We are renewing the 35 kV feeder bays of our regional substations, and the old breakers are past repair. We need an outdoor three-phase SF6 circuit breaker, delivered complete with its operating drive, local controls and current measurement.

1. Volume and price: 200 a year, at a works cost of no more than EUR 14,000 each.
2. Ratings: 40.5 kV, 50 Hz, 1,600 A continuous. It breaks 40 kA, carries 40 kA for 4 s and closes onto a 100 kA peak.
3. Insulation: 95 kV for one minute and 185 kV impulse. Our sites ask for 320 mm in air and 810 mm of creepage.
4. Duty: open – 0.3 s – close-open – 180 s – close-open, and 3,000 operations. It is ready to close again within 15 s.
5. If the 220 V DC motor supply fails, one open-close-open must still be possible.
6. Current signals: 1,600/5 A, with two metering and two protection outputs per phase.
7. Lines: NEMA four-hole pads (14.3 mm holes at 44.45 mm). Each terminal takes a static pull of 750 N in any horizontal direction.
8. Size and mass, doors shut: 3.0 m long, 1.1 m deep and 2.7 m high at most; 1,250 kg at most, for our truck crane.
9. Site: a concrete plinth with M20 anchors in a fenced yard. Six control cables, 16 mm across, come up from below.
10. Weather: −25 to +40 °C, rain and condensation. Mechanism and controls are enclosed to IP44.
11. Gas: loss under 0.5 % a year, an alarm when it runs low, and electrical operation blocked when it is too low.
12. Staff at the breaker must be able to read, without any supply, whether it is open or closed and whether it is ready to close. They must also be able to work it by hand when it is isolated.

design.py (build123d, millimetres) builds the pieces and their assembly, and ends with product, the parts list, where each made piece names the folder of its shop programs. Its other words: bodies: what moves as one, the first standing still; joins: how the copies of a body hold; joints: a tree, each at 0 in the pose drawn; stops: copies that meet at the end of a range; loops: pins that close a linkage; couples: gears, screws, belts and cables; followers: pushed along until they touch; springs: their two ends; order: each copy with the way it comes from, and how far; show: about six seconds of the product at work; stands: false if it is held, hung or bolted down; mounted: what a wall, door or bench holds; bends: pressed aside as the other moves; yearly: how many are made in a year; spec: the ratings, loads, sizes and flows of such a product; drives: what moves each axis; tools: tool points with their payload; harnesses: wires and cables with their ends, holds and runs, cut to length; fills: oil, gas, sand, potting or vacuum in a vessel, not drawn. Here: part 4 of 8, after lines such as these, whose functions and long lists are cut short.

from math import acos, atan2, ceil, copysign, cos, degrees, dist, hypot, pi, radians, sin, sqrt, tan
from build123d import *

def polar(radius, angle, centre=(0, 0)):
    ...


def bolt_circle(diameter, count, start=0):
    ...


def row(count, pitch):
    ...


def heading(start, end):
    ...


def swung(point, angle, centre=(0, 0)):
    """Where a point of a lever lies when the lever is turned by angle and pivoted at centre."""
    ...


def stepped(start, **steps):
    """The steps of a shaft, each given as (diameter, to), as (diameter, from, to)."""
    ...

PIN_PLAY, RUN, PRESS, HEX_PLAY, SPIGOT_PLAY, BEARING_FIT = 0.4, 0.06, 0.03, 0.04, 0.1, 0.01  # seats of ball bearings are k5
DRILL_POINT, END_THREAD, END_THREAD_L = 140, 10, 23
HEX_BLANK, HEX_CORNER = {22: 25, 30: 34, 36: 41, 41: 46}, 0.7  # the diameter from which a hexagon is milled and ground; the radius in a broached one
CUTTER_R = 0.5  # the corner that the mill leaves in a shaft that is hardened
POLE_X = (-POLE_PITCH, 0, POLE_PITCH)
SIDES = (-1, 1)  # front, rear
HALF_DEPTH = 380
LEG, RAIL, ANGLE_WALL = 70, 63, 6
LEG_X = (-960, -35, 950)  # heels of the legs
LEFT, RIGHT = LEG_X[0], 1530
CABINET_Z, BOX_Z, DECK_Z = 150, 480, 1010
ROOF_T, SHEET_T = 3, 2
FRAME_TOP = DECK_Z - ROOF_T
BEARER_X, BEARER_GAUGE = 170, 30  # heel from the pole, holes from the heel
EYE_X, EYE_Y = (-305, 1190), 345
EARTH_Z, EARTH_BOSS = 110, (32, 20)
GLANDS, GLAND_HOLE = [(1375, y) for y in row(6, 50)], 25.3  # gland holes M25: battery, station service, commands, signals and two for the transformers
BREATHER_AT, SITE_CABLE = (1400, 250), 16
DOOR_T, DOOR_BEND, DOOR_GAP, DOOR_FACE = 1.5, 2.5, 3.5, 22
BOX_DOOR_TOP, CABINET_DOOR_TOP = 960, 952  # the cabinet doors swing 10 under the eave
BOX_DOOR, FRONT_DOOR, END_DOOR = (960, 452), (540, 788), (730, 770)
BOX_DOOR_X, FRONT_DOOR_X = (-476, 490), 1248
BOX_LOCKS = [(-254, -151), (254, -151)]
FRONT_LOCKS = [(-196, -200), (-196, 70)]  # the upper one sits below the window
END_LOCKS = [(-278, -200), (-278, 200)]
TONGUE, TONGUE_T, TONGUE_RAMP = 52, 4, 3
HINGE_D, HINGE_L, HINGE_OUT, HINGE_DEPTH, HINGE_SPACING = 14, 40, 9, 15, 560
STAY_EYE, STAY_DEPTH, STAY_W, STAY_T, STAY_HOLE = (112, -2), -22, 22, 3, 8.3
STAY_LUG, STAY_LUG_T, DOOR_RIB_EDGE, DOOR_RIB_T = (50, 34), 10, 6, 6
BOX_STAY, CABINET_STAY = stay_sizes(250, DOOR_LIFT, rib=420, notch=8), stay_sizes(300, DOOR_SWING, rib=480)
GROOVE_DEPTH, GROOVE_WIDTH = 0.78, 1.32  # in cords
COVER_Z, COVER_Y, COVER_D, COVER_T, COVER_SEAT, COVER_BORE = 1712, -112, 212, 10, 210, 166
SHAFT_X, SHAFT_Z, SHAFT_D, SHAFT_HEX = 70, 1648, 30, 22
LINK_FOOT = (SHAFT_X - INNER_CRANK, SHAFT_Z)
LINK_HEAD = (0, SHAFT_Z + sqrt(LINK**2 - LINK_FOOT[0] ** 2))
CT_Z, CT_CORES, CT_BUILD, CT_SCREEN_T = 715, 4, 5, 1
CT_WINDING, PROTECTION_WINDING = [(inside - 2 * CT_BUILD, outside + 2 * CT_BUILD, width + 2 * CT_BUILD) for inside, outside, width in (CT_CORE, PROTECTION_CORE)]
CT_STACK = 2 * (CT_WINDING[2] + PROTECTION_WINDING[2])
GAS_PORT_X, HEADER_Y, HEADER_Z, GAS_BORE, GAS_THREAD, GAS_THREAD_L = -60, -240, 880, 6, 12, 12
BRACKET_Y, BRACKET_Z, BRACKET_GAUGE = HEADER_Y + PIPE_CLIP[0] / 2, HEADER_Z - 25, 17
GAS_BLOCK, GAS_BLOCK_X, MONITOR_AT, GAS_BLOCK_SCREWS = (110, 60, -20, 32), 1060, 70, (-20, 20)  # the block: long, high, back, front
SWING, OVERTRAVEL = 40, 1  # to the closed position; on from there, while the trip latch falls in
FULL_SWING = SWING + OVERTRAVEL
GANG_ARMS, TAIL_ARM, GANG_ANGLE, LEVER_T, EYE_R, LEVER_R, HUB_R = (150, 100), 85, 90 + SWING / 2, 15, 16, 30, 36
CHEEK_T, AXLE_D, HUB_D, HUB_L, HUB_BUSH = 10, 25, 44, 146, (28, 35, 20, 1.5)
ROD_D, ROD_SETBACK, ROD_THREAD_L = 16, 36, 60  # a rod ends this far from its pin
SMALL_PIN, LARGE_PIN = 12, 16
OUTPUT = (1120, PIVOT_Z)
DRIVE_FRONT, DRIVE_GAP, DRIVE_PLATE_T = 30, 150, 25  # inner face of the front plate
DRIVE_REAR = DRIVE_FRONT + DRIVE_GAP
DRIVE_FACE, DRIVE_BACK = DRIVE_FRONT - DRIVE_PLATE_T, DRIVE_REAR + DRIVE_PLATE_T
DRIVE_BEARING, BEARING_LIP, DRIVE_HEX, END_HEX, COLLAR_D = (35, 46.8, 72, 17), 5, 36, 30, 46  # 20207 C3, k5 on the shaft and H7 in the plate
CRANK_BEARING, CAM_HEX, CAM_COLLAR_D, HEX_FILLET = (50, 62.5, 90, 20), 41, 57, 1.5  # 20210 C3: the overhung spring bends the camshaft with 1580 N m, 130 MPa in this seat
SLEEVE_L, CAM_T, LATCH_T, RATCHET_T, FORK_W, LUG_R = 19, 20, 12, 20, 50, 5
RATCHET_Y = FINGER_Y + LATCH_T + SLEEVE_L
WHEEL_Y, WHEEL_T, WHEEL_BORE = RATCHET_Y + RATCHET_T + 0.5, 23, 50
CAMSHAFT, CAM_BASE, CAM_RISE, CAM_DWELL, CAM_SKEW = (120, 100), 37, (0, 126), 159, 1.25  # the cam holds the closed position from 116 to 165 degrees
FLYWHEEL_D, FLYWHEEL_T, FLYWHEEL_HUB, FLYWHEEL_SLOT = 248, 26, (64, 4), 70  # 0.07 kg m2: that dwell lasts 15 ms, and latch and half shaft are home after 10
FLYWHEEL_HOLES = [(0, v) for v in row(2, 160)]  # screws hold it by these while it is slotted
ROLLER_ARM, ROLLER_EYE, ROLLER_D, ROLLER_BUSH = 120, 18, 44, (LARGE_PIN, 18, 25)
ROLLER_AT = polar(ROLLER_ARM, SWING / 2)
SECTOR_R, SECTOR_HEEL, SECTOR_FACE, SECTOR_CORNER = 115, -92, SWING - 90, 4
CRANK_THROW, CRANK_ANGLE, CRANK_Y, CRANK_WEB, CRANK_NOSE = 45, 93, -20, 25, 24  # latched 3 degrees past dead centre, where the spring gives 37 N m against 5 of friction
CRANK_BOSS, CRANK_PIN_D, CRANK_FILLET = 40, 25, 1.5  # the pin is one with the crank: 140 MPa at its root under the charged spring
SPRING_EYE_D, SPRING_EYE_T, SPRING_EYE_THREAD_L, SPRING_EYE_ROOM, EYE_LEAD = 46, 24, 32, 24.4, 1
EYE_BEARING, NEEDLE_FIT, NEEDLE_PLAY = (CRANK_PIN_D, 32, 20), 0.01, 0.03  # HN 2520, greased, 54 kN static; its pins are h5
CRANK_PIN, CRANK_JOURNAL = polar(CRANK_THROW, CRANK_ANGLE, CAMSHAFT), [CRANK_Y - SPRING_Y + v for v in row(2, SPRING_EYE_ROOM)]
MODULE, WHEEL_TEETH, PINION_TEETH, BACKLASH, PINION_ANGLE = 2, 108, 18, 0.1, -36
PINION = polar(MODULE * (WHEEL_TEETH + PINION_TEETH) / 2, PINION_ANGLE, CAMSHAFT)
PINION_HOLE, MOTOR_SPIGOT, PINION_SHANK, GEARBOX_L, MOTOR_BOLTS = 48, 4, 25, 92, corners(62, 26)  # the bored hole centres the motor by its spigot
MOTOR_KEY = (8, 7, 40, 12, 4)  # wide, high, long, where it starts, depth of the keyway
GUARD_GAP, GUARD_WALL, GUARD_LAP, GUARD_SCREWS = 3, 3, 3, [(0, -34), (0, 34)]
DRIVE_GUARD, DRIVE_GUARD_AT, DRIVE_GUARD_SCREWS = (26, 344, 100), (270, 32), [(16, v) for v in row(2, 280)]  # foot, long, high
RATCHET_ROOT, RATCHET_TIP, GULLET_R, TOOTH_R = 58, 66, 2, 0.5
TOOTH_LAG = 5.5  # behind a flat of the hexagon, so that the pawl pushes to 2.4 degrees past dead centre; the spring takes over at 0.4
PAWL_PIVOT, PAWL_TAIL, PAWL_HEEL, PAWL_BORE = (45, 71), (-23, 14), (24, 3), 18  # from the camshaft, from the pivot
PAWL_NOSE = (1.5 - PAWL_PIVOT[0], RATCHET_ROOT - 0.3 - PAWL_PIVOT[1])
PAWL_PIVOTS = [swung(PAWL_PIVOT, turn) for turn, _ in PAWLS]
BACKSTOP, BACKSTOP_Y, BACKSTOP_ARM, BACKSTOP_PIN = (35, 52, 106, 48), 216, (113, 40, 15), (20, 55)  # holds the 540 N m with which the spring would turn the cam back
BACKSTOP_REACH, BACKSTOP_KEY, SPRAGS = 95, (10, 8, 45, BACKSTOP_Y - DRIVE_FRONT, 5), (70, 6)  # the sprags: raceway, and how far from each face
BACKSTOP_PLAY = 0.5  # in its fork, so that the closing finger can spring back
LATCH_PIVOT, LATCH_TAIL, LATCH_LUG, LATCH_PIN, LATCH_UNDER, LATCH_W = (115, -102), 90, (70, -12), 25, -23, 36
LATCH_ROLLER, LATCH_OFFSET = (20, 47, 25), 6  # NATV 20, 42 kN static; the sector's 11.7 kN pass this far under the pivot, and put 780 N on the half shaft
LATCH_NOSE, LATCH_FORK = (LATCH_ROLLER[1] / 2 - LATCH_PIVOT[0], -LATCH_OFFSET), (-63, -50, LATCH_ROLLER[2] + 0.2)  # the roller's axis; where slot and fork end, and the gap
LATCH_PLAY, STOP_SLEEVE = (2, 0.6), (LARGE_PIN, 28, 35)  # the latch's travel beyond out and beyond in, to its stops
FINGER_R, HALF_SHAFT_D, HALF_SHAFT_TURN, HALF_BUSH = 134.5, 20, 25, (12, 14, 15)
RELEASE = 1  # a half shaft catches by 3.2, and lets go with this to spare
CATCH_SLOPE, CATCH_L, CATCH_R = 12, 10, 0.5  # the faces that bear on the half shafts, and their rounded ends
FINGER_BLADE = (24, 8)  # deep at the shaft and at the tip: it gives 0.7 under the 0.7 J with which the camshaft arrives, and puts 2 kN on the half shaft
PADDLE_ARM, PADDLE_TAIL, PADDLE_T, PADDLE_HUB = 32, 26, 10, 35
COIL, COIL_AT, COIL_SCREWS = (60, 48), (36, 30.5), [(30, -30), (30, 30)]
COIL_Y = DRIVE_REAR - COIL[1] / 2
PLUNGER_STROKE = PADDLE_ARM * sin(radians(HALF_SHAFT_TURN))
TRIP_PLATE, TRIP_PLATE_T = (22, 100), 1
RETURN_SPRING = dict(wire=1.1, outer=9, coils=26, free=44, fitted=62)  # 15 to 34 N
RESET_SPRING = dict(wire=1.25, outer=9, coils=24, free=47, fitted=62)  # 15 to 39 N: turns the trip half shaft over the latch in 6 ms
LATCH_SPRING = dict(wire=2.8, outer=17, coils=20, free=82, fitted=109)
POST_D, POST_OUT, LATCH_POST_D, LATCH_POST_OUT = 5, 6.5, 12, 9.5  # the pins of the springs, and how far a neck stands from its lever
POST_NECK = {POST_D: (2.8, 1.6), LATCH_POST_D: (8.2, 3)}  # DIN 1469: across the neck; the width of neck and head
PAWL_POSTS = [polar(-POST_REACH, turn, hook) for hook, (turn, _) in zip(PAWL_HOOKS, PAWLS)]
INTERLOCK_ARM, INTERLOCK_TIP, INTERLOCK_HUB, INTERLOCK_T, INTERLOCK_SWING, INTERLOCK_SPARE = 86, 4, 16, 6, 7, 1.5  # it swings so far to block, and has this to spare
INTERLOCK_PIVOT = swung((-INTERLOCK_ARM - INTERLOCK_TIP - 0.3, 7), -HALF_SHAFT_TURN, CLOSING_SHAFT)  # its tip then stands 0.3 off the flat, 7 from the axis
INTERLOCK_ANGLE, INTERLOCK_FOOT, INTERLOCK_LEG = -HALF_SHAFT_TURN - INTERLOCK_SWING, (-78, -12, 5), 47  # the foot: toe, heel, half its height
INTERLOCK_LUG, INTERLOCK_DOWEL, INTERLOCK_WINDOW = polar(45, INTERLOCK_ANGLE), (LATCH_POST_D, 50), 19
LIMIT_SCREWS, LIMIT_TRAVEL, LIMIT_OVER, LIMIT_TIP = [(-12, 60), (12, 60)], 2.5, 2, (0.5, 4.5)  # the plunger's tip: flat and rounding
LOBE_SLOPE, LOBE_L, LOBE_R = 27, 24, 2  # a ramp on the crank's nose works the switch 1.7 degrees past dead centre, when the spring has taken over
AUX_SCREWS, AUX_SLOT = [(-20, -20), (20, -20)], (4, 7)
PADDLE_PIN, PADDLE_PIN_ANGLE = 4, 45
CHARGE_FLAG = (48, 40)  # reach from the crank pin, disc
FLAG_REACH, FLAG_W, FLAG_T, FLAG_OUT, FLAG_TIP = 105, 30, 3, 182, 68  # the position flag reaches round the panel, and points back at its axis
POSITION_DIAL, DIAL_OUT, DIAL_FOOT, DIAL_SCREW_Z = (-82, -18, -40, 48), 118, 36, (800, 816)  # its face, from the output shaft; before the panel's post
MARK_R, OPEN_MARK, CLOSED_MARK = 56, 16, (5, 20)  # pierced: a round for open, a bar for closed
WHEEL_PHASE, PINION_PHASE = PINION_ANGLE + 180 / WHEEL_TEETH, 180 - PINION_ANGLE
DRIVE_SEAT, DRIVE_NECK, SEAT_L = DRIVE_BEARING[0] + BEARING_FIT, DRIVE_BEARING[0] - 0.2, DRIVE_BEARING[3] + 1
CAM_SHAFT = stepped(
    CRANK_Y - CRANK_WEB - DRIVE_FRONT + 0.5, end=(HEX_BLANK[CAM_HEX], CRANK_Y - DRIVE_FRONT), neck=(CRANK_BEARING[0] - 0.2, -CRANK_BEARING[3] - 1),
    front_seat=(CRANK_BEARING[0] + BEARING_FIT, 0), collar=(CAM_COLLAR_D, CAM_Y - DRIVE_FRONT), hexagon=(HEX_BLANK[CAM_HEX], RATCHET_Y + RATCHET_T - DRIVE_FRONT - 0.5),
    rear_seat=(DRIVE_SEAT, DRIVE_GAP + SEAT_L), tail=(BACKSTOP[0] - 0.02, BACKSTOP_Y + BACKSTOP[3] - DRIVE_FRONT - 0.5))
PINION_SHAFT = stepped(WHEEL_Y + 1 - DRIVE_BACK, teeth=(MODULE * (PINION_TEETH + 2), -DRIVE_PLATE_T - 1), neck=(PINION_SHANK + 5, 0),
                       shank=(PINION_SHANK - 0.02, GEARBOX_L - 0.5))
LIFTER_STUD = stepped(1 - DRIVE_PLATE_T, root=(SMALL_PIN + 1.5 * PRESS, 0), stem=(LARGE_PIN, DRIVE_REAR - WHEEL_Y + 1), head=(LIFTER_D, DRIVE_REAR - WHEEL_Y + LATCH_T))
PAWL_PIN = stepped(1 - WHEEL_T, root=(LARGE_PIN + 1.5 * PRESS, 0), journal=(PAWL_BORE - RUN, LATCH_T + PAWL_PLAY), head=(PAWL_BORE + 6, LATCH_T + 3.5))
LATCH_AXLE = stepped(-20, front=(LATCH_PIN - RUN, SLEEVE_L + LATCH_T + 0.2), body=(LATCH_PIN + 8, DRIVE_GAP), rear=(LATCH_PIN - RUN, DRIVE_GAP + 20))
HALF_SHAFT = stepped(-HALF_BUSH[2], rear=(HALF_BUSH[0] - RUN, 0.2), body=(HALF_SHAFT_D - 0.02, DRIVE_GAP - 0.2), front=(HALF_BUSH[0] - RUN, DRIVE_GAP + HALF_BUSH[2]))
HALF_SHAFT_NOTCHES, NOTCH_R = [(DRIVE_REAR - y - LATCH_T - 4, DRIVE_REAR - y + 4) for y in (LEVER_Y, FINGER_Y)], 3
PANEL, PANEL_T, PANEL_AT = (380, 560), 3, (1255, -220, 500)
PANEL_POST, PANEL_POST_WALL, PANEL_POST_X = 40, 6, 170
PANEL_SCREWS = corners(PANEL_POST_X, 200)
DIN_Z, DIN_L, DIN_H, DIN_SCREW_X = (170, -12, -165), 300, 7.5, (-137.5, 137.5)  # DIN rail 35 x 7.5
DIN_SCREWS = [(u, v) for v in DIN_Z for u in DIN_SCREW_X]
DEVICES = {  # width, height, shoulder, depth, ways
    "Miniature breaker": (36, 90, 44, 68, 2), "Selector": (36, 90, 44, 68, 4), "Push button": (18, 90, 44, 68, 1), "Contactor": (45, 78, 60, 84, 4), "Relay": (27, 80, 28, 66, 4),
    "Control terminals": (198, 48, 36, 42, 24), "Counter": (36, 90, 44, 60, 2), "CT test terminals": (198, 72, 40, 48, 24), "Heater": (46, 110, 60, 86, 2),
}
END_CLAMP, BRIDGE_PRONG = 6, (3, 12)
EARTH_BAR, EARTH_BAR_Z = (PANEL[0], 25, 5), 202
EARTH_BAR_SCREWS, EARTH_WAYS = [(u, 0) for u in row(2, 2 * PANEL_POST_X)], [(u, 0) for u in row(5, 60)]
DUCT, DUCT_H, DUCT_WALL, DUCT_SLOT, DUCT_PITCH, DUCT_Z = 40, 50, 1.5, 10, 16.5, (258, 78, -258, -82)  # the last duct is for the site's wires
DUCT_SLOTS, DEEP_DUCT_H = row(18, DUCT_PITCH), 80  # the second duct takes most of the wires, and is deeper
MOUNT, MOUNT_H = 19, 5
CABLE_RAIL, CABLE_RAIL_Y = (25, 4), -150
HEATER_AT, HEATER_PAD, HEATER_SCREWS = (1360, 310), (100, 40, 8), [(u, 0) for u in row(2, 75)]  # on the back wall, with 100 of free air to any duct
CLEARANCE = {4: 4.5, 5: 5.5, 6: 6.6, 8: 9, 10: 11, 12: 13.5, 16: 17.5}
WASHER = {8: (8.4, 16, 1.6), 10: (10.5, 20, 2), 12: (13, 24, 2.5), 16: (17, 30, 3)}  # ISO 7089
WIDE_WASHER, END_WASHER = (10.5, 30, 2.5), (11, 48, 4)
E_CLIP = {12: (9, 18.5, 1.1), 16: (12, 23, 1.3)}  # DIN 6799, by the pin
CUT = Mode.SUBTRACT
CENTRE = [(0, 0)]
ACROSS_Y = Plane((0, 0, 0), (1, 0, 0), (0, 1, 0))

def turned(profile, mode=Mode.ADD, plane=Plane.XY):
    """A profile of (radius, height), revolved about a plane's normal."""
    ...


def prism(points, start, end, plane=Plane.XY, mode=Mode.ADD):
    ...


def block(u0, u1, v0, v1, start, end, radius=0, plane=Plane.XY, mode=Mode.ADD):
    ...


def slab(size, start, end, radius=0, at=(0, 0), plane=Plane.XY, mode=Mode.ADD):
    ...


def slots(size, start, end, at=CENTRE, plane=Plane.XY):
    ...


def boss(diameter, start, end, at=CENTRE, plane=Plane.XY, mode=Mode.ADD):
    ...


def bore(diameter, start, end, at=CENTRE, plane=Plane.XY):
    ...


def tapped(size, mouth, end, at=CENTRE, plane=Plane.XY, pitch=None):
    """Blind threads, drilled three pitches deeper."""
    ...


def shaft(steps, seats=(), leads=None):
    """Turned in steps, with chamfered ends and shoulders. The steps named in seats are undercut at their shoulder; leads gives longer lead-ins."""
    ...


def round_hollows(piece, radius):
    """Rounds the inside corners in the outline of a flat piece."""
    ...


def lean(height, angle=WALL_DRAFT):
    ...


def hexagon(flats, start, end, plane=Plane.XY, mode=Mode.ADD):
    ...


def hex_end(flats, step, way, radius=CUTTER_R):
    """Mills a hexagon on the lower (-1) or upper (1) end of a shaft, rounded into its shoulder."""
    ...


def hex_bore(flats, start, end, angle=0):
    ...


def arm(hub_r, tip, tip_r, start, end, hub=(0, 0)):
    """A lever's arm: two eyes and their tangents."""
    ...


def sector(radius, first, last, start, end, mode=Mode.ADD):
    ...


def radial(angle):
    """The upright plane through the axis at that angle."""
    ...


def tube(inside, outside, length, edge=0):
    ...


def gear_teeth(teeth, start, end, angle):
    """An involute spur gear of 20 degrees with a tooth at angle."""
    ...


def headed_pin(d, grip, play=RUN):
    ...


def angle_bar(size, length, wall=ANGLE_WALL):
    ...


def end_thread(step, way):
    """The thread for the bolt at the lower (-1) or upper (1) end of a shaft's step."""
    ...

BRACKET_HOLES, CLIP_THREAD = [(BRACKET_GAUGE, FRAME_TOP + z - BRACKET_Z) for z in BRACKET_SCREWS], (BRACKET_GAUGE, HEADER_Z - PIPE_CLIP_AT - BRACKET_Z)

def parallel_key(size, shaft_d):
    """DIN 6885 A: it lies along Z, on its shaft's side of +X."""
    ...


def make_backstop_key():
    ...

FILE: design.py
def camshaft_blank():
    with BuildPart() as piece:
        shaft(CAM_SHAFT, ["front_seat", "rear_seat"], {"neck": (0.3, 1.5)})
        for shoulder in (CAM_SHAFT["end"][2], CAM_SHAFT["hexagon"][1]):
            fillet(piece.edges().filter_by(GeomType.CIRCLE).sort_by_distance((0, HEX_BLANK[CAM_HEX] / 2, shoulder))[0], HEX_FILLET)
        end_thread(CAM_SHAFT["end"], -1)
        end_thread(CAM_SHAFT["tail"], 1)
    return piece.part


def make_camshaft():
    with BuildPart() as piece:
        add(camshaft_blank())
        hex_end(CAM_HEX, CAM_SHAFT["hexagon"], 1, HEX_FILLET)
        hex_end(CAM_HEX, CAM_SHAFT["end"], -1, HEX_FILLET)
        add(make_backstop_key(), mode=CUT)
    return piece.part


def make_backstop():
    """The outer race of a sprag clutch; its torque arm, along X, is forked over a pin."""
    (_, race, outside, length), (reach, width, thick), pin = BACKSTOP, BACKSTOP_ARM, BACKSTOP_PIN[0]
    with BuildPart() as piece:
        turned([(0, 1), (outside / 2, 1), (outside / 2, length - 1, 4), (0, length - 1)])
        block(0, reach, -width / 2, width / 2, 1, 1 + thick, 4)
        bore(race + 0.1, 0, length)
        bore(SPRAGS[0] + 0.1, SPRAGS[1] - 0.1, length - SPRAGS[1] + 0.1)
        block(BACKSTOP_REACH - 0.75 * pin, reach + pin, -pin / 2 - BACKSTOP_PLAY, pin / 2, 0, length, 8, mode=CUT)
    return piece.part


def make_backstop_hub():
    inside, race, _, length = BACKSTOP
    with BuildPart() as piece:
        boss(race, 0, length)
        boss(SPRAGS[0], SPRAGS[1], length - SPRAGS[1])  # the sprags and the ball bearings beside them
        bore(inside, 0, length)
        block(0, inside / 2 + 3.3, -BACKSTOP_KEY[0] / 2, BACKSTOP_KEY[0] / 2, 0, length, mode=CUT)
    return piece.part


def make_backstop_spacer():
    return tube(BACKSTOP[0] + SPIGOT_PLAY, COLLAR_D, BACKSTOP_Y - DRIVE_REAR - DRIVE_BEARING[3])


def sleeve(length):
    return tube(HEX_BLANK[DRIVE_HEX] + SPIGOT_PLAY, COLLAR_D + 0.5, length)


def make_sleeve():
    return sleeve(SLEEVE_L)


def make_fork_sleeve():
    return sleeve(FORK_W - 2 * LATCH_T)


def make_cam_sleeve():
    return tube(HEX_BLANK[CAM_HEX] + SPIGOT_PLAY, CAM_COLLAR_D, SLEEVE_L)


def make_end_washer():
    return tube(*END_WASHER)


def fork_cheek():
    """Two cheeks carry the cam's roller between them."""
    arm(LEVER_R, ROLLER_AT, ROLLER_EYE, 0, LATCH_T)
    hex_bore(DRIVE_HEX, 0, LATCH_T)
    bore(LARGE_PIN, 0, LATCH_T, [ROLLER_AT])


def make_roller_cheek():
    with BuildPart() as piece:
        fork_cheek()
    return piece.part


def make_roller_lever():
    """The front cheek; the rim of its sector holds the trip latch out until the breaker is closed, and its face then bears on the latch."""
    with BuildPart() as piece:
        sector(SECTOR_R, SECTOR_HEEL, SECTOR_FACE, 0, LATCH_T)
        fillet(piece.edges().filter_by(Axis.Z).sort_by(Axis.X)[-1], SECTOR_CORNER)
        fork_cheek()
        round_hollows(piece, 6)
    return piece.part


def make_roller():
    return tube(ROLLER_BUSH[1], ROLLER_D, FORK_W - 2 * LATCH_T - 0.4, 1)


def make_output_lever():
    with BuildPart() as piece:
        arm(LEVER_R, (GANG_ARMS[0], 0), EYE_R, -LEVER_T / 2, LEVER_T / 2)
        hex_bore(END_HEX, -LEVER_T, LEVER_T, -GANG_ANGLE)
        chamfer(piece.faces().sort_by(Axis.Z)[-1].inner_wires()[0].edges(), CUTTER_R)  # clears the corner at the shaft's shoulder
        bore(LARGE_PIN, -LEVER_T, LEVER_T, [(GANG_ARMS[0], 0)])
    return piece.part


def cam_lift(turn):
    """How far the cam has swung the output shaft after that turn: a harmonic rise, from just clear of the roller, skewed so that the flywheel first gathers speed."""
    share = min(max((turn - CAM_RISE[0]) / (CAM_RISE[1] - CAM_RISE[0]), 0), 1) ** CAM_SKEW
    return FULL_SWING - (FULL_SWING + 0.2) * (1 + cos(pi * share)) / 2


def cam_point(turn):
    """Where the roller touches the cam after that turn."""
    def centre(angle):
        return swung(polar(ROLLER_ARM, SWING / 2 - cam_lift(angle), (-CAMSHAFT[0], -CAMSHAFT[1])), -angle)

    return polar(ROLLER_D / 2, heading(centre(turn - 0.01), centre(turn + 0.01)) - 90, centre(turn))


def make_cam():
    first, last = CAM_RISE
    heel = polar(CAM_BASE, 130)
    with BuildPart() as piece:
        with BuildSketch() as sketch:
            with BuildLine():
                Spline(*[cam_point(turn) for turn in range(first, last + 1, 6)])
                ThreePointArc(*[cam_point(turn) for turn in (last, CAM_DWELL, CAM_DWELL + 3)])
                Line(cam_point(CAM_DWELL + 3), heel)
                ThreePointArc(heel, (CAM_BASE, 0), cam_point(first))
            make_face()
            for corner, radius in ((heel, 10), (cam_point(CAM_DWELL + 3), 5)):
                fillet(sketch.vertices().sort_by_distance((*corner, 0))[0], radius)
        extrude(amount=CAM_T)
        hex_bore(CAM_HEX, 0, CAM_T)
        chamfer(piece.faces().sort_by(Axis.Z)[-1].inner_wires()[0].edges(), HEX_FILLET)  # clears the fillet at the shaft's shoulder
    return piece.part


def catch_point(reach, u):
    """A point at u on the face of a catch of that reach: the face slopes, so that it lies flat on the round of its half shaft, short of both edges."""
    touch = polar(HALF_SHAFT_D / 2, -90 - CATCH_SLOPE, (reach + RELEASE, HALF_SHAFT_D / 2))
    return u, touch[1] - lean(u - touch[0], CATCH_SLOPE)


def make_closing_finger():
    """Holds the charged camshaft on the closing half shaft; its slim blade is the spring that stops it."""
    root, tip = FINGER_BLADE
    with BuildPart() as piece:
        prism([(0, -root / 2), (FINGER_R - 1, -tip, 2), (*catch_point(FINGER_R, FINGER_R), CATCH_R), catch_point(FINGER_R, FINGER_R - CATCH_L), (0, root / 2)], 0, LATCH_T)
        boss(FLYWHEEL_HUB[0], 0, LATCH_T)
        round_hollows(piece, 10)
        hex_bore(CAM_HEX, 0, LATCH_T)
    return piece.part


def flywheel_blank():
    hub, step = FLYWHEEL_HUB
    with BuildPart() as piece:
        shaft(stepped(0, hub=(hub, step), rim=(FLYWHEEL_D, step + FLYWHEEL_T)))
    return piece.part


def make_flywheel():
    """Takes up the closing spring's spare energy, so that the cam passes its dwell slowly. The closing finger lies free in its slot."""
    blank = flywheel_blank()
    with BuildPart() as piece:
        add(blank)
        slots((FLYWHEEL_D + 2, FLYWHEEL_SLOT), SLEEVE_L, SLEEVE_L + LATCH_T)
        hex_bore(CAM_HEX, 0, SLEEVE_L)
        bore(CLEARANCE[6], 0, SLEEVE_L + LATCH_T, FLYWHEEL_HOLES)
    return piece.part


def make_ratchet():
    """A snail with one tooth: a pawl that has been lifted over it finds nothing more to push."""
    rise = (RATCHET_TIP - RATCHET_ROOT) / 2
    root, tip, back = (0, RATCHET_ROOT), (0, RATCHET_TIP), (0, -RATCHET_ROOT)
    with BuildPart() as piece:
        with BuildSketch() as sketch:
            with BuildLine():
                ThreePointArc(back, (RATCHET_ROOT, 0), root)
                Line(root, tip)
                ThreePointArc(tip, (-RATCHET_ROOT - rise, rise), back)
            make_face()
            for corner, radius in ((root, GULLET_R), (tip, TOOTH_R)):
                fillet(sketch.vertices().sort_by_distance((*corner, 0))[0], radius)
        extrude(amount=RATCHET_T)
        hex_bore(CAM_HEX, 0, RATCHET_T, TOOTH_LAG)
    return piece.part


def make_wheel_bush():
    length = DRIVE_REAR - RATCHET_Y - RATCHET_T
    with BuildPart() as piece:
        shaft(stepped(0, collar=(WHEEL_BORE + 6, 2), journal=(WHEEL_BORE - RUN, length)), ["journal"], {"collar": (0, 0), "journal": (0.5, 0.5)})
        bore(DRIVE_SEAT + 0.02, 0, length)
    return piece.part


def make_charging_wheel():
    with BuildPart() as piece:
        gear_teeth(WHEEL_TEETH, 0, WHEEL_T, WHEEL_PHASE)
        bore(WHEEL_BORE, 0, WHEEL_T)
        bore(LARGE_PIN, 0, WHEEL_T, PAWL_PIVOTS)
        bore(POST_D, 0, WHEEL_T, PAWL_POSTS)
    return piece.part


def make_key():
    return parallel_key(MOTOR_KEY, PINION_SHANK)


def pinion_blank():
    with BuildPart() as piece:
        shaft(PINION_SHAFT, ["neck", "shank"], {"teeth": (0, 0)})
        end_thread(PINION_SHAFT["shank"], 1)
    return piece.part


def make_pinion():
    """Plugs into the hollow shaft of the geared motor; Z = 0 is the motor's flange."""
    tips, *ends = PINION_SHAFT["teeth"]
    with BuildPart() as piece:
        add(pinion_blank())
        bore(2 * tips, *ends)
        gear_teeth(PINION_TEETH, *ends, PINION_PHASE)
        add(make_key(), mode=CUT)
    return piece.part


def make_gear_guard():
    """Covers the pinion and its nip, which lie beside the hand buttons; X points away from the wheel."""
    room, wheel = PINION_SHAFT["teeth"][0] / 2 + GUARD_GAP, (-dist(PINION, CAMSHAFT), 0)
    tips, under = MODULE * (WHEEL_TEETH + 2), DRIVE_REAR - WHEEL_Y + 1 + GUARD_GAP
    with BuildPart() as piece:
        arm(room + GUARD_WALL, wheel, room + GUARD_WALL, 0, under + GUARD_WALL)
        fillet(piece.edges().group_by(Axis.Z)[-1], 2)
        arm(7, GUARD_SCREWS[1], 7, 0, GUARD_WALL, GUARD_SCREWS[0])
        boss(2 * room, 0, under, mode=CUT)
        block(wheel[0], 0, -room, room, 0, under, mode=CUT)
        bore(tips + 2 * GUARD_GAP, 0, under, [wheel])
        bore(tips - 2 * GUARD_LAP, under, under + GUARD_WALL, [wheel])
        bore(CLEARANCE[5], 0, GUARD_WALL, GUARD_SCREWS)
    return piece.part


def make_drive_guard():
    """Stands between the hand buttons and the cam, finger and levers."""
    (foot, length, height), t = DRIVE_GUARD, SHEET_T
    with BuildPart() as piece:
        prism([(0, 0, 2 * t), (foot, 0), (foot, t), (t, t, t), (t, height), (0, height)], -length / 2, length / 2, Plane.XZ)
        bore(CLEARANCE[5], 0, t, DRIVE_GUARD_SCREWS)
    return piece.part


def make_motor():
    """Z is its hollow shaft; the motor hangs toward +Y, and the socket for the hand crank looks toward +X."""
    barrel = Plane((0, 0, 48), (1, 0, 0), (0, 1, 0))
    with BuildPart() as piece:
        slab((146, 84), 0, 8, 8)
        boss(PINION_HOLE - 0.02, -MOTOR_SPIGOT, 0)
        slab((100, 120), 0, GEARBOX_L - 1, 14)
        boss(70, 60, 74, plane=barrel)
        boss(90, 74, 240, plane=barrel)
        boss(76, 240, 264, plane=barrel)
        block(36, 64, 140, 190, 28, 68, 3)  # terminal box
        crank_side = Plane((0, 0, 48), (0, 1, 0), (1, 0, 0))
        boss(28, 50, 70, plane=crank_side)
        hexagon(12, 54, 70, crank_side, CUT)
        bore(40.1, -MOTOR_SPIGOT, GEARBOX_L)
        bore(CLEARANCE[8], 0, 8, MOTOR_BOLTS)
    return piece.part


def make_motor_shaft():
    with BuildPart() as piece:
        boss(40, 0, GEARBOX_L)
        bore(PINION_SHANK, 0, GEARBOX_L)
        block(0, PINION_SHANK / 2 + 3.3, -MOTOR_KEY[0] / 2, MOTOR_KEY[0] / 2, 0, GEARBOX_L, mode=CUT)
    return piece.part


def make_pawl():
    with BuildPart() as piece:
        prism([(*PAWL_NOSE, GULLET_R), (0, -8), (0, 11), (PAWL_NOSE[0], 4, 3)], 0, LATCH_T)
        boss(PAWL_BORE + 14, 0, LATCH_T)
        arm(LUG_R + 2.5, PAWL_TAIL, LUG_R, 0, LATCH_T, (5, 0))
        arm(2 * LUG_R, PAWL_HEEL, LUG_R, 0, LATCH_T)
        round_hollows(piece, 2)
        bore(PAWL_BORE, 0, LATCH_T)
        bore(POST_D, 0, LATCH_T, [PAWL_TAIL])
    return piece.part


def make_pawl_pin():
    with BuildPart() as piece:
        shaft(PAWL_PIN, ["journal"], {"root": (0.5, 2), "head": (0.5, 0.5)})
    return piece.part


def make_pawl_lifter():
    with BuildPart() as piece:
        shaft(LIFTER_STUD, ["root"], {"root": (0.5, 2), "head": (0.5, 0.5)})
    return piece.part


def make_spring_crank():
    """Web, lobe and pin in one piece."""
    pin, (shoulder, end), r = (CRANK_THROW, 0), CRANK_JOURNAL, (CRANK_PIN_D - NEEDLE_FIT) / 2
    foot = polar(CRANK_NOSE, LOBE_SLOPE, pin)
    with BuildPart() as piece:
        arm(HUB_R, pin, CRANK_NOSE, 0, CRANK_WEB)
        prism([(0, 0), (0, -CRANK_NOSE), (*polar(LOBE_L, LOBE_SLOPE - 90, foot), LOBE_R), foot], 0, CRANK_WEB)
        round_hollows(piece, 12)
        turned([(0, 0), (CRANK_BOSS / 2, 0), (CRANK_BOSS / 2, shoulder), (r, shoulder, CRANK_FILLET), (r, end - 0.5), (r - 0.5, end), (0, end)], plane=Plane((*pin, 0)))
        hex_bore(CAM_HEX, 0, CRANK_WEB, -CRANK_ANGLE)
        chamfer(piece.faces().sort_by(Axis.Z)[0].inner_wires()[0].edges(), HEX_FILLET)  # clears the fillet at the shaft's shoulder
        tapped(END_THREAD, end, end - END_THREAD_L + 4, [pin])
    return piece.part


def make_spring_eye():
    half, length = SPRING_EYE_T / 2, 4 * LARGE_PIN
    with BuildPart() as piece:
        boss(SPRING_EYE_D, -half, half)
        block(0, length, -13, 13, -half, half)
        fillet(piece.edges().filter_by(Axis.Z).filter_by_position(Axis.X, 10, SPRING_EYE_D / 2), 10)
        bore(EYE_BEARING[1], -half, half)
        chamfer(piece.edges(Select.LAST).filter_by(GeomType.CIRCLE), EYE_LEAD)
        tapped(ROD_D, length, length - SPRING_EYE_THREAD_L, plane=Plane.YZ)
    return piece.part


def make_eye_bearing():
    """The cup and its full row of needles are one ring"""
    inside, outside, length = EYE_BEARING
    return tube(inside + NEEDLE_PLAY, outside + PRESS, length)

def latch_blank():
    eye = LATCH_NOSE[1] - LATCH_UNDER
    nose, top, under, end = LATCH_NOSE[0] - eye, LATCH_NOSE[1] + eye, LATCH_UNDER, LATCH_TAIL + 5
    catch = [catch_point(LATCH_TAIL, u) for u in (end, LATCH_TAIL - CATCH_L)]
    with BuildPart() as piece:
        prism([(nose, under, eye - 1), (60, under, 20), (end, -42), *catch, (54, catch[1][1], 30), (0, 24, 25), (-55, top, 30), (nose, top, eye - 1)], -LATCH_W / 2, LATCH_W / 2)
        with BuildSketch():  # the half shaft rests on this arc while the latch is out
            Rectangle(end, end, align=(Align.MIN, Align.CENTER))
            Circle(LATCH_TAIL, mode=CUT)
        extrude(amount=LATCH_W / 2, both=True, mode=CUT)
        fillet(piece.edges().filter_by(Axis.Z).sort_by_distance((LATCH_TAIL, 0, 0))[0], CATCH_R)
    return piece.part


def make_trip_latch():
    """A prop, drawn as it stands when it holds: the sector's thrust on its roller lifts its tail onto the half shaft."""
    blank, (slot, fork, gap), reach, half = latch_blank(), LATCH_FORK, 2 * LATCH_TAIL, LATCH_W / 2
    with BuildPart() as piece:
        add(blank)
        for side in SIDES:
            block(fork, reach, -reach, reach, *sorted((side * LATCH_T / 2, side * half)), mode=CUT)
        block(-reach, slot, -gap / 2, gap / 2, -reach, reach, 5, Plane.XZ, CUT)
        for size, at in ((LATCH_ROLLER[0], [LATCH_NOSE]), (LATCH_PIN, CENTRE), (LATCH_POST_D, [LATCH_LUG])):
            bore(size, -half, half, at)
    return piece.part


def make_latch_pin():
    return headed_pin(LATCH_ROLLER[0], LATCH_W)


def make_latch_stop_pin():
    return headed_pin(LARGE_PIN, DRIVE_PLATE_T + STOP_SLEEVE[2])


def make_latch_axle():
    with BuildPart() as piece:
        shaft(LATCH_AXLE, ["front", "rear"])
    return piece.part


def make_latch_spacer():
    return tube(LATCH_PIN, LATCH_PIN + 8, SLEEVE_L - 0.1)


def make_half_shaft():
    """Cut to its axis where the trip latch and the closing finger pass. Z points to the front, from the rear plate."""
    with BuildPart() as piece:
        shaft(HALF_SHAFT, ["front", "rear"])
        for notch in HALF_SHAFT_NOTCHES:
            block(-HALF_SHAFT_D, 0, *notch, -HALF_SHAFT_D, HALF_SHAFT_D, NOTCH_R, Plane.XZ, CUT)
        bore(PADDLE_PIN, -HALF_SHAFT_D, HALF_SHAFT_D, [(0, DRIVE_REAR - COIL_Y)], radial(PADDLE_PIN_ANGLE))
    return piece.part


def make_interlock_lever():
    """Its spring sets the tip against the closing half shaft's flat, which then can't turn; only when the breaker is fully open does the roller lever lift its foot."""
    toe, heel, half = INTERLOCK_FOOT
    level, knee = ROLLER_AT[1] + ROLLER_EYE + half - INTERLOCK_PIVOT[1], (0, -INTERLOCK_LEG)
    with BuildPart() as piece:
        arm(INTERLOCK_HUB - 2, polar(INTERLOCK_ARM, INTERLOCK_ANGLE), INTERLOCK_TIP, 0, INTERLOCK_T)
        prism([(-INTERLOCK_HUB, INTERLOCK_HUB, 15), (-INTERLOCK_HUB, knee[1] - 15, 20), (heel - 2 * half, level + half, 10), (toe - half, level + half, half - 1),
               (toe - half, level - half, half - 1), (heel + half, level - half, 10), (INTERLOCK_HUB, knee[1] - 8, 20), (INTERLOCK_HUB, INTERLOCK_HUB, 15)], 0, INTERLOCK_T)
        round_hollows(piece, 3)
        bore(LARGE_PIN, 0, INTERLOCK_T)
        bore(INTERLOCK_WINDOW, 0, INTERLOCK_T, [knee])  # its stop stands in this window
        bore(POST_D, 0, INTERLOCK_T, [INTERLOCK_LUG])
    return piece.part


def make_interlock_spacer():
    return tube(LARGE_PIN, LARGE_PIN + 10, SLEEVE_L - 0.1)


def make_paddle():
    half = PADDLE_T / 2
    with BuildPart() as piece:
        arm(9, (0, PADDLE_ARM), LUG_R, -half, half, (-4, 0))
        arm(7, (PADDLE_TAIL, 0), LUG_R, -half, half, (0, 4))
        boss(PADDLE_HUB, -half, half)
        round_hollows(piece, 2)
        bore(HALF_SHAFT_D, -half, half)
        bore(POST_D, -half, half, [(PADDLE_TAIL, 0)])
        bore(PADDLE_PIN, -PADDLE_HUB, PADDLE_HUB, plane=radial(PADDLE_PIN_ANGLE))
    return piece.part


def make_coil():
    """A push solenoid along X with its nose at the origin; its foot lies toward -Z."""
    length, side = COIL
    with BuildPart() as piece:
        slab((side, side), 0, length, 3, plane=Plane.YZ)
        slab((20, 72), -side / 2, 3 - side / 2, 4, (length / 2, 0))
        bore(10 + RUN, 0, length, plane=Plane.YZ)
        bore(18, 20 - PLUNGER_STROKE, 50, plane=Plane.YZ)
        bore(CLEARANCE[5], -side / 2, 3 - side / 2, COIL_SCREWS)
    return piece.part


def make_plunger():
    """Its tail carries the button for working the breaker by hand."""
    tail = COIL[0] + PLUNGER_STROKE + 1
    with BuildPart() as piece:
        boss(10, LUG_R + PLUNGER_STROKE - COIL_AT[0], tail, plane=Plane.YZ)
        boss(17.8, 20, 50, plane=Plane.YZ)
        boss(26, tail, tail + 8, plane=Plane.YZ)
    return piece.part


def make_trip_plate():
    """Beside the trip knob: not to be used on a live breaker below 0.40 MPa."""
    with BuildPart() as piece:
        slab(TRIP_PLATE, 0, TRIP_PLATE_T, 2)
    return piece.part


def tension_spring(spring):
    """Its length counts to the middle of the wire in each eye."""
    wire, outer, length = (spring[size] for size in ("wire", "outer", "fitted"))
    eye = (outer - wire) / 2
    with BuildPart() as piece:
        boss(outer, 2 * eye, length - 2 * eye)
        bore(outer - 2 * wire, 0, length)
        boss(0.9 * wire, eye, length - eye, [(eye, 0)])
        with Locations(*[Pos(0, 0, z) * Rot(90, 0, 180) for z in (eye, length - eye)]):
            Torus(eye, wire / 2)
        slab((2 * outer, 2 * outer), 0, length, mode=Mode.INTERSECT)
    return piece.part


def make_return_spring():
    return tension_spring(RETURN_SPRING)


def make_reset_spring():
    return tension_spring(RESET_SPRING)


def make_latch_spring():
    return tension_spring(LATCH_SPRING)


def make_spring_post(d, length):
    """A DIN 1469 grooved pin; Z = 0 is its neck."""
    r, (neck, half) = d / 2, [size / 2 for size in POST_NECK[d]]
    top = 3 * half
    with BuildPart() as piece:
        turned([(0, top - length), (r, top - length), (r, -half), (neck, -half), (neck, half), (r, half), (r, top), (0, top)])
    return piece.part


def make_limit_switch():
    """The origin is under the tip of its plunger, on the plate."""
    level = [(0, CRANK_Y - DRIVE_FACE - 8)]
    with BuildPart() as piece:
        block(-20, 20, 14, 76, 0, 44, 3)
        bore(10 + RUN, 14, 30, level, ACROSS_Y)
        bore(14, 30 - LIMIT_TRAVEL, 34 + LIMIT_OVER, level, ACROSS_Y)
        bore(CLEARANCE[5], 0, 44, LIMIT_SCREWS)
    return piece.part


def make_limit_plunger():
    with BuildPart() as piece:
        turned([(0, 0), (sum(LIMIT_TIP), 0, LIMIT_TIP[1]), (sum(LIMIT_TIP), 30), (6.9, 30), (6.9, 34), (0, 34)])
    return piece.part


def make_auxiliary_switch():
    """Six wafers behind the outrigger; Z points to the rear."""
    with BuildPart() as piece:
        slab((56, 56), 0, 14, 5)
        boss(46, 14, 122)
        for k in range(6):
            slab((56, 40), 18 + 17 * k, 32 + 17 * k, 4)
        bore(10 + RUN, 0, 122)
        bore(5, 0, 13, [(u, -v) for u, v in AUX_SCREWS])
    return piece.part


def make_auxiliary_spindle():
    flag = -CHEEK_T - 8
    with BuildPart() as piece:
        boss(10, flag, DRIVE_GAP - 1)
        slab((9, 3.95), DRIVE_GAP - 1, DRIVE_GAP + 6)
        slab((7, 7), flag - FLAG_T, flag, 1)
        bore(4, flag - FLAG_T, flag + 10)
    return piece.part


FLAG_ANGLE = 180 + SWING / 2
FLAG_SQUARE = [swung(at, -FLAG_ANGLE) for at in bolt_circle(7.15 * sqrt(2), 4, 45)]


def make_position_flag():
    """A strip, folded twice: along X from the spindle, forward past the panel's edge, and back as a pointer."""
    t, half, under = FLAG_T, FLAG_W / 2, FLAG_OUT - FLAG_T
    with BuildPart() as piece:
        prism([(-half, 0), (FLAG_REACH, 0, 2 * t), (FLAG_REACH, FLAG_OUT, 2 * t), (FLAG_TIP, FLAG_OUT), (FLAG_TIP, under), (FLAG_REACH - t, under, t), (FLAG_REACH - t, t, t), (-half, t)],
              -half, half, Plane.XZ)
        for side in SIDES:
            prism([(FLAG_TIP, side), (FLAG_TIP, side * half), (FLAG_TIP + half, side * half)], under, FLAG_OUT, mode=CUT)
        prism(FLAG_SQUARE, 0, t, mode=CUT)
    return piece.part


DIAL_SCREWS = [(PANEL_AT[0] - PANEL_POST_X - OUTPUT[0], z - OUTPUT[1]) for z in DIAL_SCREW_Z]
DIAL_MARKS = [polar(MARK_R, FLAG_ANGLE - turn) for turn in (0, SWING)]


def make_position_dial():
    """Folded to a Z, so that its face stands close behind the door, where a standing operator sees it under the eave and the monitor."""
    (left, right, low, top), t = POSITION_DIAL, SHEET_T
    with BuildPart() as piece:
        prism([(top + DIAL_FOOT, 0), (top + DIAL_FOOT, t), (top, t, t), (top, DIAL_OUT, 2 * t), (low, DIAL_OUT), (low, DIAL_OUT - t), (top - t, DIAL_OUT - t, t), (top - t, 0, 2 * t)],
              left, right, Plane.YZ)
        bore(CLEARANCE[6], 0, t, DIAL_SCREWS)
        bore(OPEN_MARK, DIAL_OUT - t, DIAL_OUT, DIAL_MARKS[:1])
        slots(CLOSED_MARK, DIAL_OUT - t, DIAL_OUT, DIAL_MARKS[1:])
    return piece.part


def make_charge_flag():
    """Rides on the crank pin: it shows above the panel while the closing spring is charged."""
    reach, disc = CHARGE_FLAG
    with BuildPart() as piece:
        arm(WIDE_WASHER[1] / 2, (0, reach), 4, 0, SHEET_T)
        boss(disc, 0, SHEET_T, [(0, reach)])
        round_hollows(piece, 3)
        bore(CLEARANCE[END_THREAD], 0, SHEET_T)
    return piece.part


# ---------------------------------------------------------------- Control panel
PANEL_POST_Z = CABINET_Z + ANGLE_WALL + SHEET_T
PANEL_POST_HOLES = [(PANEL_POST / 2, z - PANEL_POST_Z) for z in (EARTH_BAR_Z, *[PANEL_AT[2] + v for _, v in PANEL_SCREWS[:2]], *DIAL_SCREW_Z, *[HEADER_Z + v for v in GAS_BLOCK_SCREWS])]


def make_panel_post():
    """Both posts are tapped for the earth bar, the panel, the position dial and the gas block."""
    bar = angle_bar(PANEL_POST, FRAME_TOP - ANGLE_WALL - PANEL_POST_Z, PANEL_POST_WALL)
    with BuildPart() as piece:
        add(bar)
        bore(6, -PANEL_POST_WALL, 0, PANEL_POST_HOLES, Plane.XZ)
    return piece.part


def make_panel():
    with BuildPart() as piece:
        slab(PANEL, 0, PANEL_T, 5)
        bore(CLEARANCE[6], 0, PANEL_T, PANEL_SCREWS)
        bore(5, 0, PANEL_T, DIN_SCREWS)
    return piece.part


def make_din_rail(length):
    half = [(13.5, 0), (13.5, DIN_H - 1), (17.5, DIN_H - 1), (17.5, DIN_H), (12.5, DIN_H), (12.5, 1)]
    with BuildPart() as piece:  # DIN rail 35 x 7.5
        prism(half + [(-u, v) for u, v in reversed(half)], -length / 2, length / 2, Plane.YZ)
        with BuildSketch(), GridLocations(25, 0, length // 25, 1):
            SlotOverall(15, 5.3)
        extrude(amount=1, mode=CUT)
    return piece.part


def make_heater_pad():
    with BuildPart() as piece:
        slab(HEATER_PAD, 0, HEATER_PAD[2])
        bore(5, 0, HEATER_PAD[2], HEATER_SCREWS)
    return piece.part


def rail_device(name):
    """A case on a DIN foot, with a row of terminal screws above and below its nose; Z = 0 is the rail's face. Gives the nose's plane."""
    width, height, shoulder, depth, ways = DEVICES[name]
    nose = min(22.5, height / 2 - 14)
    half = [(17.6, 0), (17.6, -1.1), (16.5, -1.1), (17.6, -4), (height / 2, -4), (height / 2, shoulder), (nose, shoulder), (nose, depth)]
    columns = row(ways, width / ways)
    prism(half + [(-u, v) for u, v in reversed(half)], -width / 2, width / 2, Plane.YZ)
    bore(4, shoulder - 4, shoulder, [(u, side * (height / 2 - 7)) for u in columns for side in SIDES])
    for start in (-height / 2, height / 2 - 8):
        slots((4, 4), start, start + 8, [(u, DUCT / 2 - DIN_H) for u in columns], Plane.XZ)
    return Plane.XY.offset(depth)


def make_miniature_breaker():
    with BuildPart() as piece:
        nose = rail_device("Miniature breaker")
        slots((0.6, 45), -1, 0, plane=nose)
        slots((11, 20), -4, 0, [(u, -4) for u in row(2, 18)], nose)
        for u in row(2, 18):  # the toggles, switched on, and their tie bar
            slab((8, 7), -4, 6, at=(u, 1), plane=nose)
        slab((32, 8), 6, 11, 2, (0, 2), nose)
    return piece.part


def make_selector():
    with BuildPart() as piece:
        nose = rail_device("Selector")
        boss(28, 0, 4, plane=nose)
        slab((7, 30), 4, 17, 3, plane=nose.rotated((0, 0, -45)))
    return piece.part


def make_push_button():
    with BuildPart() as piece:
        nose = rail_device("Push button")
        slots((14, 18), -2, 0, plane=nose)
        slab((12, 16), -2, 5, 2, plane=nose)
    return piece.part


def make_contactor():
    with BuildPart() as piece:
        nose = rail_device("Contactor")
        slots((22, 12), -5, 0, plane=nose)
        slab((9, 7), -5, -1, plane=nose)  # contact carrier
        slots((1.5, 9), -3, 0, [(u, v) for u in row(3, 11) for v in row(2, 36)], nose)
    return piece.part


def make_relay():
    with BuildPart() as piece:
        nose = rail_device("Relay")
        slab((4, 45), 0, 2, plane=nose)  # retaining clip
        slots((5, 9), -2, 0, [(-7, 10)], nose)
        boss(5, 0, 2, [(7, 10)], nose)
    return piece.part


def make_counter():
    with BuildPart() as piece:
        nose = rail_device("Counter")
        slots((30, 12), -1, 0, [(0, 6)], nose)
        slots((4, 8), -3, 0, [(u, 6) for u in row(5, 5.5)], nose)
    return piece.part


def make_heater():
    width, height, shoulder, depth, _ = DEVICES["Heater"]
    with BuildPart() as piece:
        rail_device("Heater")
        slots((3.5, height), shoulder, depth, [(u, 0) for u in row(6, width / 7)])  # air passages
    return piece.part


def make_terminal_strip(name):
    width, height, shoulder, depth, ways = DEVICES[name]
    with BuildPart() as piece:
        nose = rail_device(name)
        slots((width, 5), -5, 0, plane=nose)  # takes the bridges
        bore(BRIDGE_PRONG[0], depth - BRIDGE_PRONG[1] - 1, depth, [(u, 0) for u in row(ways, width / ways)])
        slots((0.6, height), shoulder - 6, depth, [(u, 0) for u in row(ways - 1, width / ways)])
        for u in row(2, width + END_CLAMP):
            slab((END_CLAMP, 44), 0, shoulder - 4, at=(u, 0))
    return piece.part


def make_star_bridge():
    """A comb in the test terminals, with a prong in every second way: it joins the twelve S2 ends."""
    width, _, _, depth, ways = DEVICES["CT test terminals"]
    prongs = row(ways, width / ways)[1::2]
    with BuildPart() as piece:
        block(prongs[0] - 2, prongs[-1] + 2, -2.5, 2.5, depth - 2, depth)
        boss(BRIDGE_PRONG[0], depth - BRIDGE_PRONG[1], depth - 2, [(u, 0) for u in prongs])
    return piece.part


def make_earth_bar():
    with BuildPart() as piece:
        slab(EARTH_BAR, 0, EARTH_BAR[2])
        bore(CLEARANCE[6], 0, EARTH_BAR[2], EARTH_BAR_SCREWS)
        bore(4, 0, EARTH_BAR[2], EARTH_WAYS)
    return piece.part


def make_duct(depth):
    with BuildPart() as piece:
        slab((DIN_L, DUCT), 0, depth)
        slab((DIN_L, DUCT + 2), depth - 5, depth)  # lid
        slab((DIN_L, DUCT - 2 * DUCT_WALL), DUCT_WALL, depth - DUCT_WALL, mode=CUT)
        slots((DUCT_SLOT, DUCT), 6, depth - 5, [(u, 0) for u in DUCT_SLOTS])
    return piece.part


def make_tie_mount():
    with BuildPart() as piece:
        slab((MOUNT, MOUNT), 0, 1.5, 2)
        slab((10, 10), 0, MOUNT_H, 1)
        for size in ((MOUNT, 5), (5, MOUNT)):
            slab(size, 1.5, MOUNT_H - 1.5, mode=CUT)
    return piece.part


def make_cable_rail():
    with BuildPart() as piece:
        slab(CABLE_RAIL, 0, LEG_X[2] + ANGLE_WALL - LEFT, plane=Plane.YZ)
    return piece.part


def make_cable_gland(passage):
    with BuildPart() as piece:  # gland M25 x 1.5
        turned([(0, -9), (12.5, -9), (12.5, 5), (14, 5), (14, 28, 5), (0, 28)])
        hexagon(30, 0, 6)
        bore(passage, -9, 28)
    return piece.part


def make_gland_plug():
    """Shuts a gland until the site's cable is drawn in."""
    with BuildPart() as piece:
        turned([(0, 10), (SITE_CABLE / 2 + PRESS, 10, 1), (SITE_CABLE / 2 + PRESS, 28), (10, 28), (10, 30, 1), (0, 30)])
    return piece.part


# ---------------------------------------------------------------- Places of all copies
UP, DOWN, FORE, AFT, LEFTWARD, RIGHTWARD = (0, 0, 1), (0, 0, -1), (0, -1, 0), (0, 1, 0), (-1, 0, 0), (1, 0, 0)
OVER = Rot(180, 0, 0)


def rise(height):
    return Pos(0, 0, height)


def front(at, y, angle=0):
    """At (x, z), with the piece's Z toward the front and its X at that angle."""
    return Pos(at[0], y, at[1]) * Rot(90, 0, 0) * Rot(0, 0, angle)


def rear(at, y, angle=0):
    return front(at, y, angle) * OVER


def facing(point, way, across=AFT):
    return Plane(point, across, way).location


def onward(place, distance):
    """On a place's X axis, with Z pointing on along it."""
    return place * Pos(distance, 0, 0) * Rot(0, 90, 0)


def spread(place, points, height=0):
    return [place * Pos(u, v, height) for u, v in points]


def poles(*places):
    return [Pos(x, 0, 0) * place for x in POLE_X for place in places]


def drive(*points):
    return OUTPUT[0] + sum(p[0] for p in points), OUTPUT[1] + sum(p[1] for p in points)


def angle_at(heel, way, one, other):
    """An angle bar that starts at heel and has its flanges toward one and other."""
    return facing(heel, way, one if Vector(way).cross(Vector(one)) == Vector(other) else other)


def long_rails(x, *levels):
    return [angle_at((x + LEG, side * HALF_DEPTH, z), RIGHTWARD, (0, -side, 0), UP) for z in levels for side in SIDES]


def seated(seal):
    """How far an O-ring's middle lies behind its face."""
    return seal[1] * GROOVE_DEPTH / 2


def bolts(name, d, seats, grip=None, washer=None):
    """A bolt and a washer on each seat; with a grip, a second washer and a nut behind it."""
    thick = (washer or WASHER[d])[2]
    found = {f"{name} washer": seats, f"{name} bolt": [seat * rise(thick) for seat in seats]}
    return found | (nuts(name, d, [seat * rise(-grip) * OVER for seat in seats]) if grip else {})


def nuts(name, d, seats):
    return {f"{name} nut washer": seats, f"{name} nut": [seat * rise(WASHER[d][2]) for seat in seats]}


def pins(name, d, middles, grip):
    seat = -grip / 2 - PIN_PLAY - WASHER[LARGE_PIN][2] * (d > LARGE_PIN)
    levels = {"pin": grip / 2, "clip": seat - E_CLIP[min(d, LARGE_PIN)][2] - 0.025} | ({"washer": seat} if d > LARGE_PIN else {})
    return {f"{name} {part}": [at * rise(level) for at in middles] for part, level in levels.items()}


def door_level(size):
    return (BOX_DOOR_TOP if size == BOX_DOOR else CABINET_DOOR_TOP) - size[1] / 2


BOX_DOORS = [facing((x, side * HALF_DEPTH, door_level(BOX_DOOR)), (0, side, 0), (-side, 0, 0)) for side in SIDES for x in BOX_DOOR_X]
DOORS = BOX_DOORS + [front((FRONT_DOOR_X, door_level(FRONT_DOOR)), -HALF_DEPTH), facing((RIGHT, 0, door_level(END_DOOR)), RIGHTWARD)]
HINGES = [at * facing((side * HINGE_SPACING / 2, BOX_DOOR[1] / 2 + HINGE_OUT, HINGE_DEPTH), (-1, 0, 0), (0, -1, 0)) for at in BOX_DOORS for side in SIDES]
HINGES += [at * facing((size[0] / 2 + HINGE_OUT, side * HINGE_SPACING / 2, HINGE_DEPTH), (0, 1, 0), (-1, 0, 0)) for at, size in zip(DOORS[4:], (FRONT_DOOR, END_DOOR)) for side in SIDES]
STAYS = len(BOX_DOORS) * [BOX_STAY] + 2 * [CABINET_STAY]
JAMBS = [(x, 0, 0) for x in (*LEG_X[1:], LEG_X[0] + LEG, LEG_X[1] + LEG)] + 2 * [(0, 0, CABINET_Z + RAIL)]  # where the stays' lugs are welded on
SILLS = [at * Pos(0, -HINGE_DEPTH, Plane(at).to_local_coords(Vector(jamb)).Z + STAY_LUG_T) for at, jamb in zip(HINGES[::2], JAMBS)]
STAY_EYES = [at * Pos(*STAY_EYE, 0) * Rot(0, 0, stay["angle"]) for at, stay in zip(SILLS, STAYS)]
FLOORS = [Pos(x, 0, z + ANGLE_WALL) for x, z in zip(LEG_X, (BOX_Z, BOX_Z, CABINET_Z))]
LOCKS = [lock for at in BOX_DOORS for lock in spread(at, BOX_LOCKS, DOOR_FACE)]
LOCKS += [lock * Rot(0, 0, -90) for at, points in zip(DOORS[4:], (FRONT_LOCKS, END_LOCKS)) for lock in spread(at, points, DOOR_FACE)]
TONGUES = [lock * rise(-DOOR_FACE - ANGLE_WALL - TONGUE_T) for lock in LOCKS]
LEGS = [angle_at((x, side * HALF_DEPTH, 0), UP, RIGHTWARD, (0, -side, 0)) for x in LEG_X for side in SIDES]
EYES = [Pos(x, side * EYE_Y, DECK_Z) for x in EYE_X for side in SIDES]
EARTHS = [rear((x + LEG / 2, EARTH_Z), HALF_DEPTH) for x in (LEG_X[0], LEG_X[2])]
ENTRIES = spread(rise(PANEL_POST_Z), GLANDS + [BREATHER_AT])

SHAFT = (SHAFT_X, SHAFT_Z)
LINK_ANGLE = heading(LINK_FOOT, LINK_HEAD)
COVER = front((0, COVER_Z), COVER_Y)
CORES, PROTECTION_CORES = [[front((0, CT_Z), y) for y in row(2, pitch)] for pitch in (CT_STACK - CT_WINDING[2], PROTECTION_WINDING[2])]
TEES = poles(Pos(GAS_PORT_X, HEADER_Y, HEADER_Z))
GAS = front((GAS_BLOCK_X, HEADER_Z), HEADER_Y)
BRACKET = Pos(BEARER_X, BRACKET_Y, BRACKET_Z)
PIPE_CLIPS = poles(BRACKET * front(CLIP_THREAD, 0))
